Moulding shops use take-out robots to lift the sprue and runner from the open mould. The smallest machines leave little room between the mould halves, so these shops need a light, two-jaw pneumatic sprue gripper. A small maker of robot tooling will sell it from a catalogue, so it must fit mounts and hoses that customers already own.

It closes on air and drops the runner when the single air line is vented. The sprue may stand off line and must not be bent sideways before it is free. Nothing may work loose above the mould. The air is filtered but not oiled, and there is plastic dust about.

| Need | Target or limit |
|---|---|
| Volume | 2,000 a year |
| Cost to make | under €45 |
| Mass with fitting | 90 g at most |
| Size, jaws open or shut | 110 long, 40 wide, 15 mm thick at most |
| Sprue diameter | 1 to 9 mm |
| Opening at the tips | 16 mm or more |
| Length of gripping face | 22 mm or more |
| Grip at mid-face, 6 bar | 20 N or more from each jaw |
| Runner carried, down to 3 bar | 0.1 kg |
| Sprue off line, 3 mm diameter and up | 1.5 mm |
| Air | 3 to 6 bar, 8 bar at most |
| Hose and port | soft 4 x 2.5 mm tube; M5 port |
| Round mount | 12 mm tooling clamp, 15 mm wide |
| Flat mount | three M4 screws: two 16 mm apart, the third on the centre line 26 mm ahead |
| Surroundings | up to 50 °C, plastic dust |
| Life | 5 million cycles |

# The design

### What the sprue asks of the jaws

I place the rated grip point 25 mm ahead of the jaw pivots. Each jaw then needs 20 N × 25 mm = 0.5 N m, after friction and the return spring have taken their share. The hard case is a 1 mm sprue, where the spring is nearly at its shortest.

The runner weighs only 1 N, but a 9 mm sprue sits between faces that still stand 18° apart and tend to squeeze it out forwards. The gripping faces therefore need teeth.

### Where to put the piston

| Layout | At the brief's limits | Result |
|---|---|---|
| One piston in the shank, wedge between the jaw tails | An 8 mm bore leaves 2 mm of wall under the clamp and gives 30 N for both jaws | Loses |
| Parallel jaws, each moved directly by a piston across the block | 8 mm travel, 7 mm piston and a 5 mm carrier a side make about 41 mm | Too wide |
| Two opposed pistons across the block, pivoting jaws | 10 mm bores give 47 N to each jaw | Chosen |

The opposed pistons do 2 × 47 N × 4.9 mm = 0.46 J on a full closing. A 30 N piston needs 15 mm of stroke for that, before wedge friction. With a 7 mm piston and a 6 mm port thread it takes 28 mm, against a 16 mm shank. The clamp would also squeeze the bore in which it runs.

With the pistons in the block, the shank holds only the port and air passage. Its wall is 3.5 mm at the thread.

Gearing the jaws together would centre the sprue, but would also push an off-line sprue sideways. I leave them independent, with the same air behind both pistons.

### Sizing the air side

A 10 mm bore has 78.5 mm² of area: 47 N at 6 bar and 63 N at 8 bar. The cam on each tail works 18.9 mm behind the pivot on a 1 mm sprue. I allow 3.4 N for seal drag, an estimate still to be tested.

- Piston: (47 − 3.4) × 18.9 = 824 N mm
- Spring: 24 × 5.9 = 142 N mm against it
- Left: 682 N mm, or 27 N at 25 mm

Friction of 0.2 at cam, pivot and piston wall should leave about 22 N. An 8 mm bore gives 15 N even before that friction, so it fails.

The bores lie back to back, with a 1.2 mm ridge between them as the pistons' rest. A 12.5 mm block leaves 1.25 mm of wall over each bore; hoop stress at 8 bar is 0.8 × 10 / (2 × 1.25) = 3 MPa.

### Tails, pivots and teeth

Each jaw opens 13.5°, which puts the tooth rows 18 mm apart at the tips. After closing 13.5° the faces are parallel and 1 mm apart, which suits the thinnest sprue. The tips touch at 14.3°. If one jaw runs ahead, its root lands on the block's nose at 16°.

The tail rocks on the piston's flat face with a 6 mm radius cam, never more than 1.2 mm off centre. At 8 bar the line contact carries 63 N over 5.3 mm, about 215 MPa. Bending in the tail is about 53 MPa, from 63 N × 6.3 mm on a section 5.7 × 2.8 mm.

The jaws are hardened 42CrMo4. Aluminium would save about 10 g a jaw, but the mass limit allows steel and the teeth have to last. Grooves crossed at 90°, 0.4 mm deep, leave small diamond points.

Each jaw turns directly on a greased 3 mm needle roller. At 8 bar the pivot carries about 63 + 45 + 24 = 132 N, or 132 / (3 × 5.7) = 8 MPa, so a bush would add cost for nothing. The pins are pressed in 0.02 to 0.03 mm tight, with no screw to work loose.

### Opening without air

Torsion springs at the pivots would take thickness from the jaws, which fill their slots. One compression spring through the web, 5.9 mm ahead of the pivots, opens both jaws. It is 0.7 mm wire, 4 mm outside, with 29 active coils.

When open it pushes with 17 N. Through the tails each piston gets 17 × 5.9 / 20.3 = 4.9 N, against up to 3.4 N of seal drag. The 5 mm passage lets the spring bow as the jaws turn.

### Making 2,000 a year

The cost aim rules out left and right jaws. The jaw is symmetrical through its thickness, so one part turned over serves both sides. The pistons are alike too. Pins and seals come from catalogues. Casting or moulding tools would be spread over too few pieces.

| Piece | Material | Process | What it asks of the shape |
|---|---|---|---|
| Body, 1 | aluminium 6061-T6 | milled from flat bar, shank turned, anodised | windows and slots open to the sides |
| Jaw, 2 | 42CrMo4 | laser-cut, milled, hardened, ground, plated | flat, constant thickness |
| Piston, 2 | brass C360 | turned | round, one groove |
| Jaw spring, 1 | spring steel | coiled, ends ground | straight, constant diameter |
| Pivot pin, 2 | 100Cr6 | bought, 3 x 11.8 | plain through holes |
| Piston seal, 2 | NBR | bought U-cup, 10 x 7 x 2.1 | standard groove |
| Fitting and washer | nickel-plated brass, PA6 | bought | M5 port |

### Hose, assembly and service

One tube leaves straight back from the barb. There are no cables.

1. Grease the bores, seals, cams, pivots and spring.
2. Fit the U-cups, lips inward, and push each piston in through its side window.
3. Screw in the fitting with its washer and thread locker.
4. Pass the spring through the web, then slide the jaws in from the sides over its ends and hold them on slave pins against its push.
5. Press in both pivot pins, which drive the slave pins out.

The pin holes go right through, so a punch drives the pins out when the pivots need grease or when seals or spring need changing.

### Check against the brief

| Target | Verdict |
|---|---|
| 2,000 a year | met: stock material and catalogue parts, no moulds or dies |
| Under €45 | not costed; served by like jaws, like pistons and bought pins and seals; all pieces and assembly must be priced before release |
| 90 g | met, 75 g estimated |
| 110 x 40 x 15 mm | met: 98 long open, 34.6 wide shut, 12.5 thick |
| Sprues of 1 to 9 mm | met at the grip point, 13 mm free; the thickest don't fit near the roots, where the opening is 7 mm |
| Tip opening 16 mm | met, 18 mm |
| Gripping face 22 mm | met, 24.5 mm between end chamfers |
| 20 N a jaw | about 22 N at worst by calculation when greased; to be tested |
| 0.1 kg at 3 bar | to be tested; a 9 mm sprue needs friction of about 0.21 at the teeth |
| 1.5 mm off line | room met at mid-face, 1.7 mm with a 9 mm sprue; side force while closing to be tested |
| 3 to 8 bar | strength met in the bore wall, 3 MPa against about 240, and the tail, 53 against over 600; met too in the piston's face, 215 MPa of contact against about 500, if the brass is ordered as half-hard C360 bar; closing at 3 bar and leaks at 8 bar to be tested |
| Tube and port | met: 3.5 mm barbs for the 4 x 2.5 mm tube, M5 x 0.8 port |
| Round and flat mounts | met; 12 mm shank with 15.5 mm plain for the 15 mm clamp, M4 tapped through, 16 mm apart and 26 mm ahead |
| Opens when vented | to be tested; 4.9 N against 3.4 N |
| Nothing works loose | to be tested, also with pins pressed in again after greasing; the fit strains the hole walls by up to 1%, and 6061-T6 yields at about 0.4%, so the pins' remaining hold must be measured, and the hole size corrected if it is too low |
| 50 °C and dust | to be tested; the slots have no wipers |
| 5 million cycles | to be tested |

These weak spots remain; grip without grease and spring life stay open:

- If the grease dries out, grip on a 1 mm sprue may fall to about 15 N, which misses the 20 N. Before release, the life test must set a greasing interval for the cams and pivots that keeps grip at 20 N or more; each greasing costs the shop a stop, since the pivots can be reached only with the pins out.
- Grip at the tips is about 70% of the rated value.
- The jaws do not centre the sprue.
- The spring has little fatigue margin on 1 mm sprues, and closing on nothing strains it more. It goes on life test first, and its fatigue must be worked out with its bending as it bows included.

design.py (build123d, millimetres) builds the pieces and their assembly, and ends with product, the parts list, where each made piece names the folder of its shop programs. Its other words: bodies: what moves as one, the first standing still; joins: how the copies of a body hold; joints: a tree, each at 0 in the pose drawn; stops: copies that meet at the end of a range; followers: pushed along until they touch; springs: their two ends; order: each copy with the way it comes from, and how far; show: about six seconds of the product at work; stands: false if it is held, hung or bolted down; mounted: what a wall, door or bench holds; part_of: the larger machine; yearly: how many are made in a year; spec: the ratings, loads, sizes and flows of such a product; drives: what moves each axis; tools: tool points with their payload.

FILE: design.py
"""Single-acting pneumatic sprue gripper: two opposed pistons across the block spread the tails of two serrated jaws, a spring opens them."""
from math import acos, atan, cos, degrees, hypot, radians, sin, sqrt, tan

from build123d import *


# Body: x from the rear face of the block toward the jaws, z from its middle plane
BLOCK_L = 42.3
BLOCK_W = 27
BLOCK_T = 12.5
EDGE_CHAMFER = 1
CORNER_CLIP = 3.2
FRONT_BEVEL = 2.9
NOSE_X = 43.4
NOSE_W = 6.5
NOSE_ROOT_R = 0.5
WINDOW_X = 8.3
WINDOW_L = 18
WINDOW_H = 10
WINDOW_CHAMFER = 0.3
WINDOW_DEPTH = 2.8  # ahead of the cylinder
SLOT_H = 5.8
SLOT_X = 25  # centre of the slot's round rear end: behind the window's front wall, so that the tail has the slot's full height
WEB_W = 12.6
SHANK_D = 12  # fits the standard 12 mm round clamps of end-of-arm tooling; nothing moves inside it, and its wall is 3.5 at the least
SHANK_L = 16
SHANK_CHAMFER = 0.3
SHANK_ROOT_R = 0.2
MOUNT_D = 4  # ISO metric M4; tapped right through
MOUNT_PITCH = 0.7
MOUNT_HOLES = [(4, -8), (4, 8), (30, 0)]
MOUTH_CHAMFER = 0.25
PIVOT_X = 33
PIVOT_Y = 10
PIVOTS = [(PIVOT_X, -PIVOT_Y), (PIVOT_X, PIVOT_Y)]
PIN_HOLE_D = 2.97  # reamed H7, 0.02 to 0.03 tight on the 3 mm pins
SPRING_X = 38.9  # the jaw spring crosses the web here
SPRING_HOLE_D = 5  # leaves the spring room to bow as the jaws turn
SPRING_LEAD_IN = 0.25  # on the passage and on the jaws' pockets

# Two cylinders back to back across the block: the round rear end of each window runs on inward as a bore
BORE_D = WINDOW_H  # H9 after anodising, Ra 0.4
RIDGE_W = 1.2  # left between the bores; both pistons rest on it
RIDGE_D = 8
LEAD_IN_D = 9.9  # a cone, set forward of the bore, leads the U-cup past the window's floor
LEAD_IN_OFFSET = 0.35
LEAD_IN_ANGLE = 30  # a side

# Air way, from the end of the shank to the room between the pistons
PORT_D = 5  # ISO 16030 pneumatic port M5 x 0.8
PORT_PITCH = 0.8
PORT_THREAD_L = 6
PORT_CHAMFER = 0.1
PORT_DRILL_DEPTH = 15
PASSAGE_D = 2
DRILL_POINT = 140

# Piston: z from the face that takes the air to the flat face that pushes the jaw
PISTON_D = 9.95
PISTON_L = 7
PISTON_CHAMFER = 0.3  # on the outer face
LAND_CHAMFER = 0.1  # on the three other edges of the lands
CUP_GROOVE_Z = 0.9
CUP_GROOVE_W = 2.5  # the P7 groove of JIS B 2406: 7 x 10 x 2.5
CUP_GROOVE_D = 7

# Jaw: from its pivot, x along the teeth toward the tip, y away from the other jaw
SIDE_PLAY = 0.12  # 0.08 after plating and anodising
JAW_T = SLOT_H - SIDE_PLAY
JAW_CHAMFER = 0.2
JAW_BORE_D = 3.05  # runs on the 3 mm pin
OPEN_ANGLE = 13.5
TAIL_X = -21
TAIL_GAP = 0.3  # over the window's floor when open
HOOK_X = 15.8  # along the block, when open: the front flank of the cam meets the tail here
NECK_RAMP_X = (27, 31)  # along the block, when open: here the tail widens into the slot
BACK_Y = 7
SHOULDER_X = -2.2
SHOULDER_R = 6
TIP_X = 36.3
TIP_CORNER = (35.4, -5.7)
TIP_FLAT_Y = -7.1
TIP_BLEND_R = 2
TEETH_Y = -9.5
ROOT_X = 10.8
THROAT_Y = -3
RELIEF_R = 2.2
CAM_X = -18.9  # the cam rocks on the piston's flat face, within 1.2 of its middle
CAM_R = 6  # line contact across the jaw: 215 MPa at 8 bar
CAM_END_ANGLE = 15  # the cam's arc ends this far ahead of its crown
CAM_CORNER_R = 0.5
TOOTH_PITCH = 1.35
TOOTH_DEPTH = 0.4
TOOTH_ANGLE = 45
ROW_CHAMFER = 0.5  # at both ends of the toothed face
POCKET_X = 5.5  # seat of the jaw spring
POCKET_D = 4.3
POCKET_DEPTH = 5.7
POCKET_TILT = 10  # in line with the spring when the jaw is a quarter shut

# The spring opens the jaws and, through their tails, pushes each piston home with 5 N, against 2 to 3.4 N of seal drag
JAW_SPRING = {"wire": 0.7, "outer": 4, "active_coils": 29, "free_length": 35.5}  # music wire, 17 to 24 N

# Bought parts
PIN_D = 3
PIN_L = 11.8  # DIN 5402 needle roller
PIN_DOME = 0.7
CUP_L = 2.1
CUP_LIP = 0.15  # each lip stands this far over its seat when free
CUP_LIP_T = 0.35
CUP_RELIEF = 0.3  # the heel clears the bore, so that only the lip drags
WASHER_T = 0.5
WASHER_BORE = 5.1
HEX_AF = 7
HEX_L = 3
HEX_CHAMFER = 0.3
HEX_TURN = 6
STUD_L = 4  # the standard M5 stud, 3.5 of it engaged
BARB_D = 3.5  # for soft tube 4 x 2.5
BARB_NECK_D = 2.9
BARB_TIP_D = 2.4
BARB_CRESTS = (2.2, 5.3)
BARB_RAMP = 2.2
BARB_L = 7.8
BARB_BORE = 1.6

# Sizes that follow
AXIS_Z = BLOCK_T / 2
SHANK_END_X = -SHANK_L
BORE_X = WINDOW_X + BORE_D / 2
WINDOW_FLOOR_Y = BLOCK_W / 2 - WINDOW_DEPTH
PORT_CORE_D = PORT_D - PORT_PITCH
PISTON_Y = RIDGE_W / 2
CUP_Y = PISTON_Y + CUP_GROOVE_Z + CUP_GROOVE_W - CUP_L
CAM_REST_Y = PISTON_Y + PISTON_L + CAM_R - PIVOT_Y  # the cam's centre from the pivot, across the block, when open
CAM_CENTRE = Vector(CAM_X, (CAM_REST_Y - CAM_X * sin(radians(OPEN_ANGLE))) / cos(radians(OPEN_ANGLE)))
POCKET_WAY = Vector(0, 1).rotate(Axis.Z, -POCKET_TILT)
SPRING_SEAT = (Vector(POCKET_X, THROAT_Y) + POCKET_WAY * POCKET_DEPTH).rotate(Axis.Z, OPEN_ANGLE) + Vector(PIVOT_X, PIVOT_Y)
JAW_SPRING_L = 2 * (SPRING_SEAT.Y - (SPRING_SEAT.X - SPRING_X + JAW_SPRING["outer"] / 2) * tan(radians(OPEN_ANGLE - POCKET_TILT)))
ROOT_Y = TEETH_Y + ROW_CHAMFER
JAW_RANGE = OPEN_ANGLE + degrees(acos((NOSE_X - PIVOT_X) / hypot(ROOT_X, ROOT_Y)) + atan(ROOT_Y / ROOT_X))  # until one jaw's root lands on the nose
JAW_SWING = OPEN_ANGLE + degrees(atan((PIVOT_Y + TEETH_Y) / (TIP_X - ROW_CHAMFER)))  # until the tips touch
GROOVE_RUN = JAW_T / 2 / tan(radians(TOOTH_ANGLE))
GROOVE_COUNT = round((TIP_X - ROOT_X + 2 * GROOVE_RUN) / TOOTH_PITCH)
FIRST_GROOVE_X = (ROOT_X + TIP_X - (GROOVE_COUNT - 1) * TOOTH_PITCH) / 2


def piston_travel(swing):
    """The travel of a piston that closes its jaw by this angle."""
    return CAM_CENTRE.rotate(Axis.Z, OPEN_ANGLE - swing).Y - CAM_REST_Y


STROKE = piston_travel(JAW_RANGE)  # at its end the whole U-cup is still in the round bore


def make_body():
    with BuildPart() as body:
        # Block with its nose and clipped front corners
        with BuildSketch() as plan:
            Rectangle(BLOCK_L, BLOCK_W, align=(Align.MIN, Align.CENTER))
            chamfer(plan.vertices().group_by(Axis.X)[-1], CORNER_CLIP)
            Rectangle(NOSE_X, NOSE_W, align=(Align.MIN, Align.CENTER))
            fillet(plan.vertices().group_by(Axis.X)[-2].sort_by(Axis.Y)[1:3], NOSE_ROOT_R)
        extrude(amount=BLOCK_T / 2, both=True)

        # A window in each side for the tail, with a chamfered mouth; the far one is like the near one
        for way in (1, -1):
            with BuildSketch(Plane((WINDOW_X + WINDOW_L / 2, way * BLOCK_W / 2, 0), (1, 0, 0), (0, way, 0))):
                SlotOverall(WINDOW_L, WINDOW_H)
            extrude(amount=-WINDOW_DEPTH, mode=Mode.SUBTRACT)
        sides = body.faces().filter_by(Axis.Y).sort_by(Axis.Y)
        chamfer([edge for side in (sides[0], sides[-1]) for edge in side.inner_wires()[0].edges()], WINDOW_CHAMFER)

        # Chamfers on the long edges, and the front bevels; the underside is like the top
        with BuildSketch(Plane.YZ) as section:
            Rectangle(BLOCK_W, BLOCK_T)
            chamfer(section.vertices(), EDGE_CHAMFER)
        extrude(amount=NOSE_X, mode=Mode.INTERSECT)
        with BuildSketch(Plane.XZ) as side:
            Rectangle(NOSE_X, BLOCK_T, align=(Align.MIN, Align.CENTER))
            chamfer(side.vertices().group_by(Axis.X)[-1], FRONT_BEVEL)
        extrude(amount=BLOCK_W, both=True, mode=Mode.INTERSECT)

        # Clamp shank, in one piece with the block
        with BuildSketch(Plane.YZ):
            Circle(SHANK_D / 2)
        extrude(amount=-SHANK_L)
        end, root = body.edges(Select.LAST).filter_by(GeomType.CIRCLE).sort_by(Axis.X)
        chamfer(end, SHANK_CHAMFER)
        fillet(root, SHANK_ROOT_R)

        # Jaw slots on each side of the web
        for way in (1, -1):
            with BuildSketch(Plane((SLOT_X + BLOCK_L / 2, way * WEB_W / 2, 0), (1, 0, 0), (0, way, 0))):
                SlotCenterToCenter(BLOCK_L, SLOT_H)
            extrude(amount=BLOCK_W / 2, mode=Mode.SUBTRACT)

        # Both cylinders with their lead-ins, and the hole through the ridge between them
        for way in (1, -1):
            with Locations(Plane((BORE_X, way * WINDOW_FLOOR_Y, 0), (1, 0, 0), (0, way, 0))):
                CounterBoreHole(RIDGE_D / 2, BORE_D / 2, WINDOW_FLOOR_Y - PISTON_Y, WINDOW_FLOOR_Y)
                with Locations((LEAD_IN_OFFSET, 0)):
                    CounterSinkHole(RIDGE_D / 2, LEAD_IN_D / 2, WINDOW_DEPTH, 2 * LEAD_IN_ANGLE)

        # Air port, and the passage that opens through the ridge
        point = (PORT_CORE_D - PASSAGE_D) / 2 / tan(radians(DRILL_POINT / 2))
        with BuildSketch():
            Polygon(
                (SHANK_END_X, 0),
                (BORE_X, 0),
                (BORE_X, PASSAGE_D / 2),
                (SHANK_END_X + PORT_DRILL_DEPTH + point, PASSAGE_D / 2),
                (SHANK_END_X + PORT_DRILL_DEPTH, PORT_CORE_D / 2),
                (SHANK_END_X + PORT_THREAD_L, PORT_CORE_D / 2),
                (SHANK_END_X + PORT_THREAD_L, PORT_D / 2),
                (SHANK_END_X + PORT_CHAMFER, PORT_D / 2),
                (SHANK_END_X, PORT_D / 2 + PORT_CHAMFER),
                align=None,
            )
        revolve(axis=Axis.X, mode=Mode.SUBTRACT)

        # Passage of the jaw spring
        for way in (1, -1):
            with Locations(Plane((SPRING_X, way * WEB_W / 2, 0), z_dir=(0, way, 0))):
                CounterSinkHole(SPRING_HOLE_D / 2, SPRING_HOLE_D / 2 + SPRING_LEAD_IN, WEB_W, 90)

        # Mounting threads and pin holes, chamfered on both faces
        for turn in (0, 180):
            with Locations(Plane.XY.rotated((turn, 0, 0)).offset(BLOCK_T / 2)):
                with Locations(*MOUNT_HOLES):
                    CounterSinkHole(MOUNT_D / 2, MOUNT_D / 2 + MOUTH_CHAMFER, BLOCK_T, 90)
                with Locations(*PIVOTS):
                    CounterSinkHole(PIN_HOLE_D / 2, PIN_D / 2 + MOUTH_CHAMFER, BLOCK_T, 90)
    return body.part


def when_open(x, y):
    """The point of the jaw that lies at this place of the block while the jaw is open."""
    return Vector(x - PIVOT_X, y - PIVOT_Y).rotate(Axis.Z, -OPEN_ANGLE)


def jaw_outline():
    """The jaw seen along its pivot."""
    # The cam reaches into the bore, from the tail's end to a little past its crown
    crown = CAM_CENTRE - Vector(0, CAM_R)
    cam_start = Vector(TAIL_X, CAM_CENTRE.Y - sqrt(CAM_R**2 - (CAM_X - TAIL_X) ** 2))
    cam_end = CAM_CENTRE - Vector(0, CAM_R).rotate(Axis.Z, CAM_END_ANGLE)
    # When the jaw is open, its tail lies along the window's floor and its neck along the web; the throat does so when it is shut
    tail_y, neck_y = WINDOW_FLOOR_Y + TAIL_GAP, PIVOT_Y + THROAT_Y
    hook = when_open(HOOK_X, tail_y)
    step, neck = when_open(NECK_RAMP_X[0], tail_y), when_open(NECK_RAMP_X[1], neck_y)
    heel = Vector(THROAT_Y * tan(radians(OPEN_ANGLE / 2)), THROAT_Y)
    with BuildSketch() as outline:
        with BuildLine():
            Polyline(TIP_CORNER, (SHOULDER_X, BACK_Y), (TAIL_X, BACK_Y), cam_start)
            ThreePointArc(cam_start, crown, cam_end)
            Polyline(cam_end, hook, step, neck, heel, (ROOT_X, THROAT_Y), (ROOT_X, ROOT_Y))
            Polyline((ROOT_X, ROOT_Y), (ROOT_X + ROW_CHAMFER, TEETH_Y), (TIP_X - ROW_CHAMFER, TEETH_Y), (TIP_X, ROOT_Y), (TIP_X, TIP_FLAT_Y), TIP_CORNER)
        make_face()
        rounds = [((SHOULDER_X, BACK_Y), SHOULDER_R), (cam_start, CAM_CORNER_R), (cam_end, CAM_CORNER_R), (hook, RELIEF_R),
                  (step, RELIEF_R), (neck, -THROAT_Y), (heel, -THROAT_Y), ((ROOT_X, THROAT_Y), RELIEF_R), ((TIP_X, TIP_FLAT_Y), TIP_BLEND_R)]
        for corner, radius in rounds:
            fillet(outline.vertices().sort_by_distance(corner)[0], radius)
    return outline.sketch


def make_jaw():
    with BuildPart() as jaw:
        extrude(jaw_outline(), amount=JAW_T / 2, both=True)
        Hole(JAW_BORE_D / 2)
        chamfer(jaw.edges().group_by(Axis.Z)[0] + jaw.edges().group_by(Axis.Z)[-1], JAW_CHAMFER)

        # Spring pocket
        with Locations(Plane((POCKET_X, THROAT_Y, 0), z_dir=-POCKET_WAY)):
            Hole(POCKET_D / 2, POCKET_DEPTH)
        chamfer(jaw.edges(Select.LAST).filter_by(GeomType.ELLIPSE), SPRING_LEAD_IN)

        # Diamond teeth: two crossed rows of 90 degree grooves
        for hand in (1, -1):
            way = Vector(cos(radians(TOOTH_ANGLE)), 0, hand * sin(radians(TOOTH_ANGLE)))
            planes = [Plane((FIRST_GROOVE_X + k * TOOTH_PITCH, TEETH_Y, 0), (0, 1, 0), way) for k in range(GROOVE_COUNT)]
            with BuildSketch(*planes):
                Polygon((TOOTH_DEPTH, 0), (0, TOOTH_DEPTH), (0, -TOOTH_DEPTH), align=None)
            extrude(amount=JAW_T, both=True, mode=Mode.SUBTRACT)
    return jaw.part


def make_piston():
    with BuildPart() as piston:
        with BuildSketch(Plane.XZ) as profile:
            Rectangle(PISTON_D / 2, PISTON_L, align=Align.MIN)
            # Groove of the U-cup
            with Locations((CUP_GROOVE_D / 2, CUP_GROOVE_Z)):
                Rectangle(PISTON_D, CUP_GROOVE_W, align=Align.MIN, mode=Mode.SUBTRACT)
            *lands, outer = profile.vertices().group_by(Axis.X)[-1].sort_by(Axis.Y)
            chamfer(lands, LAND_CHAMFER)
            chamfer(profile.vertices().sort_by_distance(outer)[0], PISTON_CHAMFER)
        revolve(axis=Axis.Z)
    return piston.part


def ring(outer, bore, length):
    """A plain tube along z from 0."""
    with BuildPart() as tube:
        with BuildSketch():
            Circle(outer / 2)
            Circle(bore / 2, mode=Mode.SUBTRACT)
        extrude(amount=length)
    return tube.part


def make_jaw_spring():
    return ring(JAW_SPRING["outer"], JAW_SPRING["outer"] - 2 * JAW_SPRING["wire"], JAW_SPRING_L)


def make_pivot_pin():
    with BuildPart() as pin:
        with BuildSketch(Plane.XZ):
            with BuildLine():
                Polyline((PIN_D / 2, 0), (0, 0), (0, PIN_L / 2))
                dome = TangentArc((0, PIN_L / 2), (PIN_D / 2, PIN_L / 2 - PIN_DOME), tangent=(1, 0))
                Line(dome @ 1, (PIN_D / 2, 0))
            make_face()
        revolve(axis=Axis.Z)
        mirror(about=Plane.XY)
    return pin.part


def make_piston_seal():
    """U-cup in its free shape: lips at z = 0, heel toward +z."""
    inner, outer = CUP_GROOVE_D / 2, BORE_D / 2
    heel = outer - CUP_RELIEF
    with BuildPart() as seal:
        with BuildSketch(Plane.XZ):
            Polygon(
                (inner - CUP_LIP, 0),
                (inner - CUP_LIP + CUP_LIP_T, 0),
                ((inner + heel) / 2, CUP_L / 2),
                (outer + CUP_LIP - CUP_LIP_T, 0),
                (outer + CUP_LIP, 0),
                (heel, CUP_L / 2),
                (heel, CUP_L),
                (inner, CUP_L),
                (inner, CUP_L / 2),
                align=None,
            )
        revolve(axis=Axis.Z)
    return seal.part


def make_fitting_washer():
    return ring(HEX_AF, WASHER_BORE, WASHER_T)


def make_barb_fitting():
    """From the face under the hexagon: the barbs toward +z, the M5 stud toward -z."""
    corner_r = HEX_AF / 2 / cos(radians(30))
    first, last = (HEX_L + crest for crest in BARB_CRESTS)
    step = (BARB_D - BARB_NECK_D) / 2
    with BuildPart() as fitting:
        with BuildSketch(Plane.XZ):
            Polygon(
                (BARB_BORE / 2, -STUD_L),
                (PORT_D / 2 - PORT_PITCH / 2, -STUD_L),
                (PORT_D / 2, -STUD_L + PORT_PITCH / 2),
                (PORT_D / 2, 0),
                (corner_r, 0),
                (corner_r, HEX_L - HEX_CHAMFER),
                (HEX_AF / 2, HEX_L),
                (BARB_NECK_D / 2, HEX_L),
                (BARB_NECK_D / 2, first - step),
                (BARB_D / 2, first),
                (BARB_NECK_D / 2, first + BARB_RAMP),
                (BARB_NECK_D / 2, last - step),
                (BARB_D / 2, last),
                (BARB_TIP_D / 2, HEX_L + BARB_L),
                (BARB_BORE / 2, HEX_L + BARB_L),
                align=None,
            )
        revolve(axis=Axis.Z)
        with BuildSketch():
            RegularPolygon(HEX_AF / 2, 6, major_radius=False)
        extrude(amount=HEX_L + BARB_L, both=True, mode=Mode.INTERSECT)
    return fitting.part


def on_shank(x, turn=0):
    """A place on the shank's axis, with the piece's z toward the hose."""
    return Location((x, 0, AXIS_Z), (0, -90, turn))


def in_bore(y, way):
    """A place on the cylinders' axis, y from the middle, with the piece's z toward the far (1) or the near (-1) side."""
    return Location((BORE_X, way * y, AXIS_Z), (-90 * way, 0, 0))


if __name__ == "__main__":
    jaw, pin, piston, seal = make_jaw(), make_pivot_pin(), make_piston(), make_piston_seal()
    assembly = Compound(children=[
        Location((0, 0, AXIS_Z)) * make_body(),  # Body-1
        Location((PIVOT_X, PIVOT_Y, AXIS_Z), (0, 0, OPEN_ANGLE)) * jaw,  # Jaw-1
        Location((PIVOT_X, -PIVOT_Y, AXIS_Z), (180, 0, OPEN_ANGLE)) * jaw,  # Jaw-2
        Location((PIVOT_X, PIVOT_Y, AXIS_Z)) * pin,  # Pivot pin-1
        Location((PIVOT_X, -PIVOT_Y, AXIS_Z)) * pin,  # Pivot pin-2
        Location((SPRING_X, JAW_SPRING_L / 2, AXIS_Z), (90, 0, 0)) * make_jaw_spring(),  # Jaw spring-1
        in_bore(PISTON_Y, 1) * piston,  # Piston-1
        in_bore(PISTON_Y, -1) * piston,  # Piston-2
        in_bore(CUP_Y, 1) * seal,  # Piston seal-1
        in_bore(CUP_Y, -1) * seal,  # Piston seal-2
        on_shank(SHANK_END_X) * make_fitting_washer(),  # Fitting washer-1
        on_shank(SHANK_END_X - WASHER_T, 30 - HEX_TURN) * make_barb_fitting(),  # Barb fitting-1
    ])

GRIP_ARM = 25  # the grip is rated this far from the pivots
GRIP_POINT = Vector(GRIP_ARM, TEETH_Y).rotate(Axis.Z, OPEN_ANGLE) + Vector(PIVOT_X, PIVOT_Y, AXIS_Z)
THRUST = 47  # N on each piston at 6 bar
ON_SPRUE = piston_travel(9)  # the teeth stand 5 mm apart, as on a sprue
SHUT = piston_travel(JAW_SWING)
BACKWARD, FAR, NEAR = [-1, 0, 0], [0, 1, 0], [0, -1, 0]

product = {
    "name": "Pneumatic sprue gripper",
    "yearly": 2000,
    "part_of": "take-out robot of an injection moulding machine",
    "stands": False,
    "mounted": ["Body-1"],
    "pieces": {
        "Body": {"folder": "body", "material": "aluminium 6061-T6", "finish": "#c4bc94 anodised aluminium",
                 "threads": [{"male": False, "d": PORT_D, "pitch": PORT_PITCH, "from": [SHANK_END_X, 0, 0], "to": [SHANK_END_X + PORT_THREAD_L, 0, 0]},
                             *({"male": False, "d": MOUNT_D, "pitch": MOUNT_PITCH, "from": [x, y, BLOCK_T / 2], "to": [x, y, -BLOCK_T / 2]} for x, y in MOUNT_HOLES)]},
        "Jaw": {"folder": "jaw", "material": "alloy steel 42CrMo4", "finish": "satin chrome"},
        "Piston": {"folder": "piston", "material": "brass C360", "finish": "brass"},
        "Jaw spring": {"folder": "jaw_spring", "material": "spring steel", "finish": "blackened steel"},
        "Pivot pin": {"bought": "needle roller DIN 5402 3 x 11.8, round ends, 60 HRC", "material": "bearing steel 100Cr6", "finish": "polished steel"},
        "Piston seal": {"bought": "pneumatic U-cup piston seal 10 x 7 x 2.1, NBR, 10 bar", "material": "rubber NBR", "finish": "black rubber"},
        "Fitting washer": {"bought": "nylon sealing washer 5.1 x 7 x 0.5", "material": "PA6", "finish": "white plastic"},
        "Barb fitting": {"bought": "barb fitting M5 for 4 x 2.5 tube, nickel-plated brass, 10 bar", "material": "brass C360", "finish": "nickel",
                         "threads": [{"male": True, "d": PORT_D, "pitch": PORT_PITCH, "from": [0, 0, 0], "to": [0, 0, -STUD_L]}]},
    },
    "bodies": {"frame": ["Body-1"], "far piston": ["Piston-1", "Piston seal-1"], "near piston": ["Piston-2", "Piston seal-2"], "far jaw": ["Jaw-1"], "near jaw": ["Jaw-2"]},
    "joins": [["Pivot pin-1", "Body-1", "press"], ["Pivot pin-2", "Body-1", "press"],
              ["Barb fitting-1", "Body-1", "glue"]],
    # The same air drives both pistons, so the jaws press alike and settle on a sprue that stands off centre
    "joints": [
        {"name": "far piston", "type": "slide", "on": "frame", "moves": "far piston", "at": [BORE_X, PISTON_Y, AXIS_Z], "axis": FAR, "range": [0, STROKE]},
        {"name": "near piston", "type": "slide", "on": "frame", "moves": "near piston", "at": [BORE_X, -PISTON_Y, AXIS_Z], "axis": NEAR, "range": [0, STROKE]},
        {"name": "far jaw", "type": "hinge", "on": "frame", "moves": "far jaw", "at": [PIVOT_X, PIVOT_Y, AXIS_Z], "axis": [0, 0, -1], "range": [0, JAW_RANGE]},
        {"name": "near jaw", "type": "hinge", "on": "frame", "moves": "near jaw", "at": [PIVOT_X, -PIVOT_Y, AXIS_Z], "axis": [0, 0, 1], "range": [0, JAW_RANGE]},
    ],
    "followers": [
        {"joint": "far jaw", "between": ["Jaw-1", "Piston-1"], "toward": -1},
        {"joint": "near jaw", "between": ["Jaw-2", "Piston-2"], "toward": -1},
    ],
    "stops": [
        {"joint": "far piston", "at": 0, "between": ["Piston-1", "Body-1"]},
        {"joint": "near piston", "at": 0, "between": ["Piston-2", "Body-1"]},
        {"joint": "far jaw", "at": JAW_RANGE, "between": ["Jaw-1", "Body-1"]},
        {"joint": "near jaw", "at": JAW_RANGE, "between": ["Jaw-2", "Body-1"]},
        # Once its jaw has landed on the nose, the tail stops the piston
        {"joint": "far piston", "at": STROKE, "between": ["Piston-1", "Jaw-1"]},
        {"joint": "near piston", "at": STROKE, "between": ["Piston-2", "Jaw-2"]},
    ],
    "springs": [
        {"copy": "Jaw spring-1", "from": ["far jaw", [SPRING_X, JAW_SPRING_L / 2, AXIS_Z]], "to": ["near jaw", [SPRING_X, -JAW_SPRING_L / 2, AXIS_Z]]},
    ],
    # Supply: filtered air, 3 to 6 bar (8 at most), from the robot's 3/2 valve to the barb. There are no electrics.
    # The ratings are the air's force on each piston at 6 and 8 bar; the spring and the seal take 7 to 12 N of it.
    "drives": [{"joint": f"{side} piston", "by": ["Body-1", piston], "rated": THRUST, "peak": 62, "speed": 200, "brake": False}
               for side, piston in (("far", "Piston-1"), ("near", "Piston-2"))],
    "tools": [{"on": "Jaw-1", "at": GRIP_POINT, "payload_kg": 0.1}],
    # Bores, U-cups, cams, pivots and the spring are greased as they go in: lithium soap grease NLGI 2, fit for NBR
    "order": [
        {"put": ["Body-1"]},
        {"group": "far piston", "steps": [{"put": ["Piston-1"]}, {"put": ["Piston seal-1"], "from": NEAR, "travel": 5}]},
        {"put": ["@far piston"], "from": FAR, "travel": 15},
        {"group": "near piston", "steps": [{"put": ["Piston-2"]}, {"put": ["Piston seal-2"], "from": FAR, "travel": 5}]},
        {"put": ["@near piston"], "from": NEAR, "travel": 15},
        {"put": ["Fitting washer-1"], "from": BACKWARD, "travel": 5},
        {"put": ["Barb fitting-1"], "from": BACKWARD, "travel": 10},
        {"put": ["Jaw spring-1"], "from": NEAR, "travel": 30},
        {"put": ["Jaw-1"], "from": FAR, "travel": 15},
        {"put": ["Jaw-2"], "from": NEAR, "travel": 15},
        {"put": ["Pivot pin-1", "Pivot pin-2"], "from": [0, 0, 1], "travel": 15},
    ],
    "show": [{"move": {"far piston": travel, "near piston": travel}, "seconds": seconds}
             for travel, seconds in ((ON_SPRUE, 1), (ON_SPRUE, 0.7), (0, 1), (SHUT, 1.3), (SHUT, 0.7), (0, 1.3))],
    "spec": {
        "grams": 75,
        "size": [97.5, 32.5, BLOCK_T],
        "mates": [["Body-1", "M4"], ["Body-1", "M5"]],
        # At 6 bar each jaw presses a sprue of 1 to 9 mm with 20 N or more, up to a friction of 0.2; with fresh grease, 26 to 30 N
        "work": [{"drive": f"{side} piston", "by": "fluid", "out": f"{side} jaw", "travel": 14, "newtons": 20 * GRIP_ARM, "rated": THRUST} for side in ("far", "near")],
        # The highest supply, and the sprue's push on a jaw at that pressure
        "loads": [{"in": "Body-1", "bar": 8}, {"on": "Jaw-1", "newtons": 45, "way": FAR, "at": GRIP_POINT}],
        # The air leaves again by the barb; "out" is the closed room between the pistons
        "flows": [{"of": "air", "bar": 8, "in": [SHANK_END_X - WASHER_T - HEX_L - BARB_L + 0.5, 0, AXIS_Z], "out": [BORE_X, 0, AXIS_Z], "bore": 1.5}],
    },
}
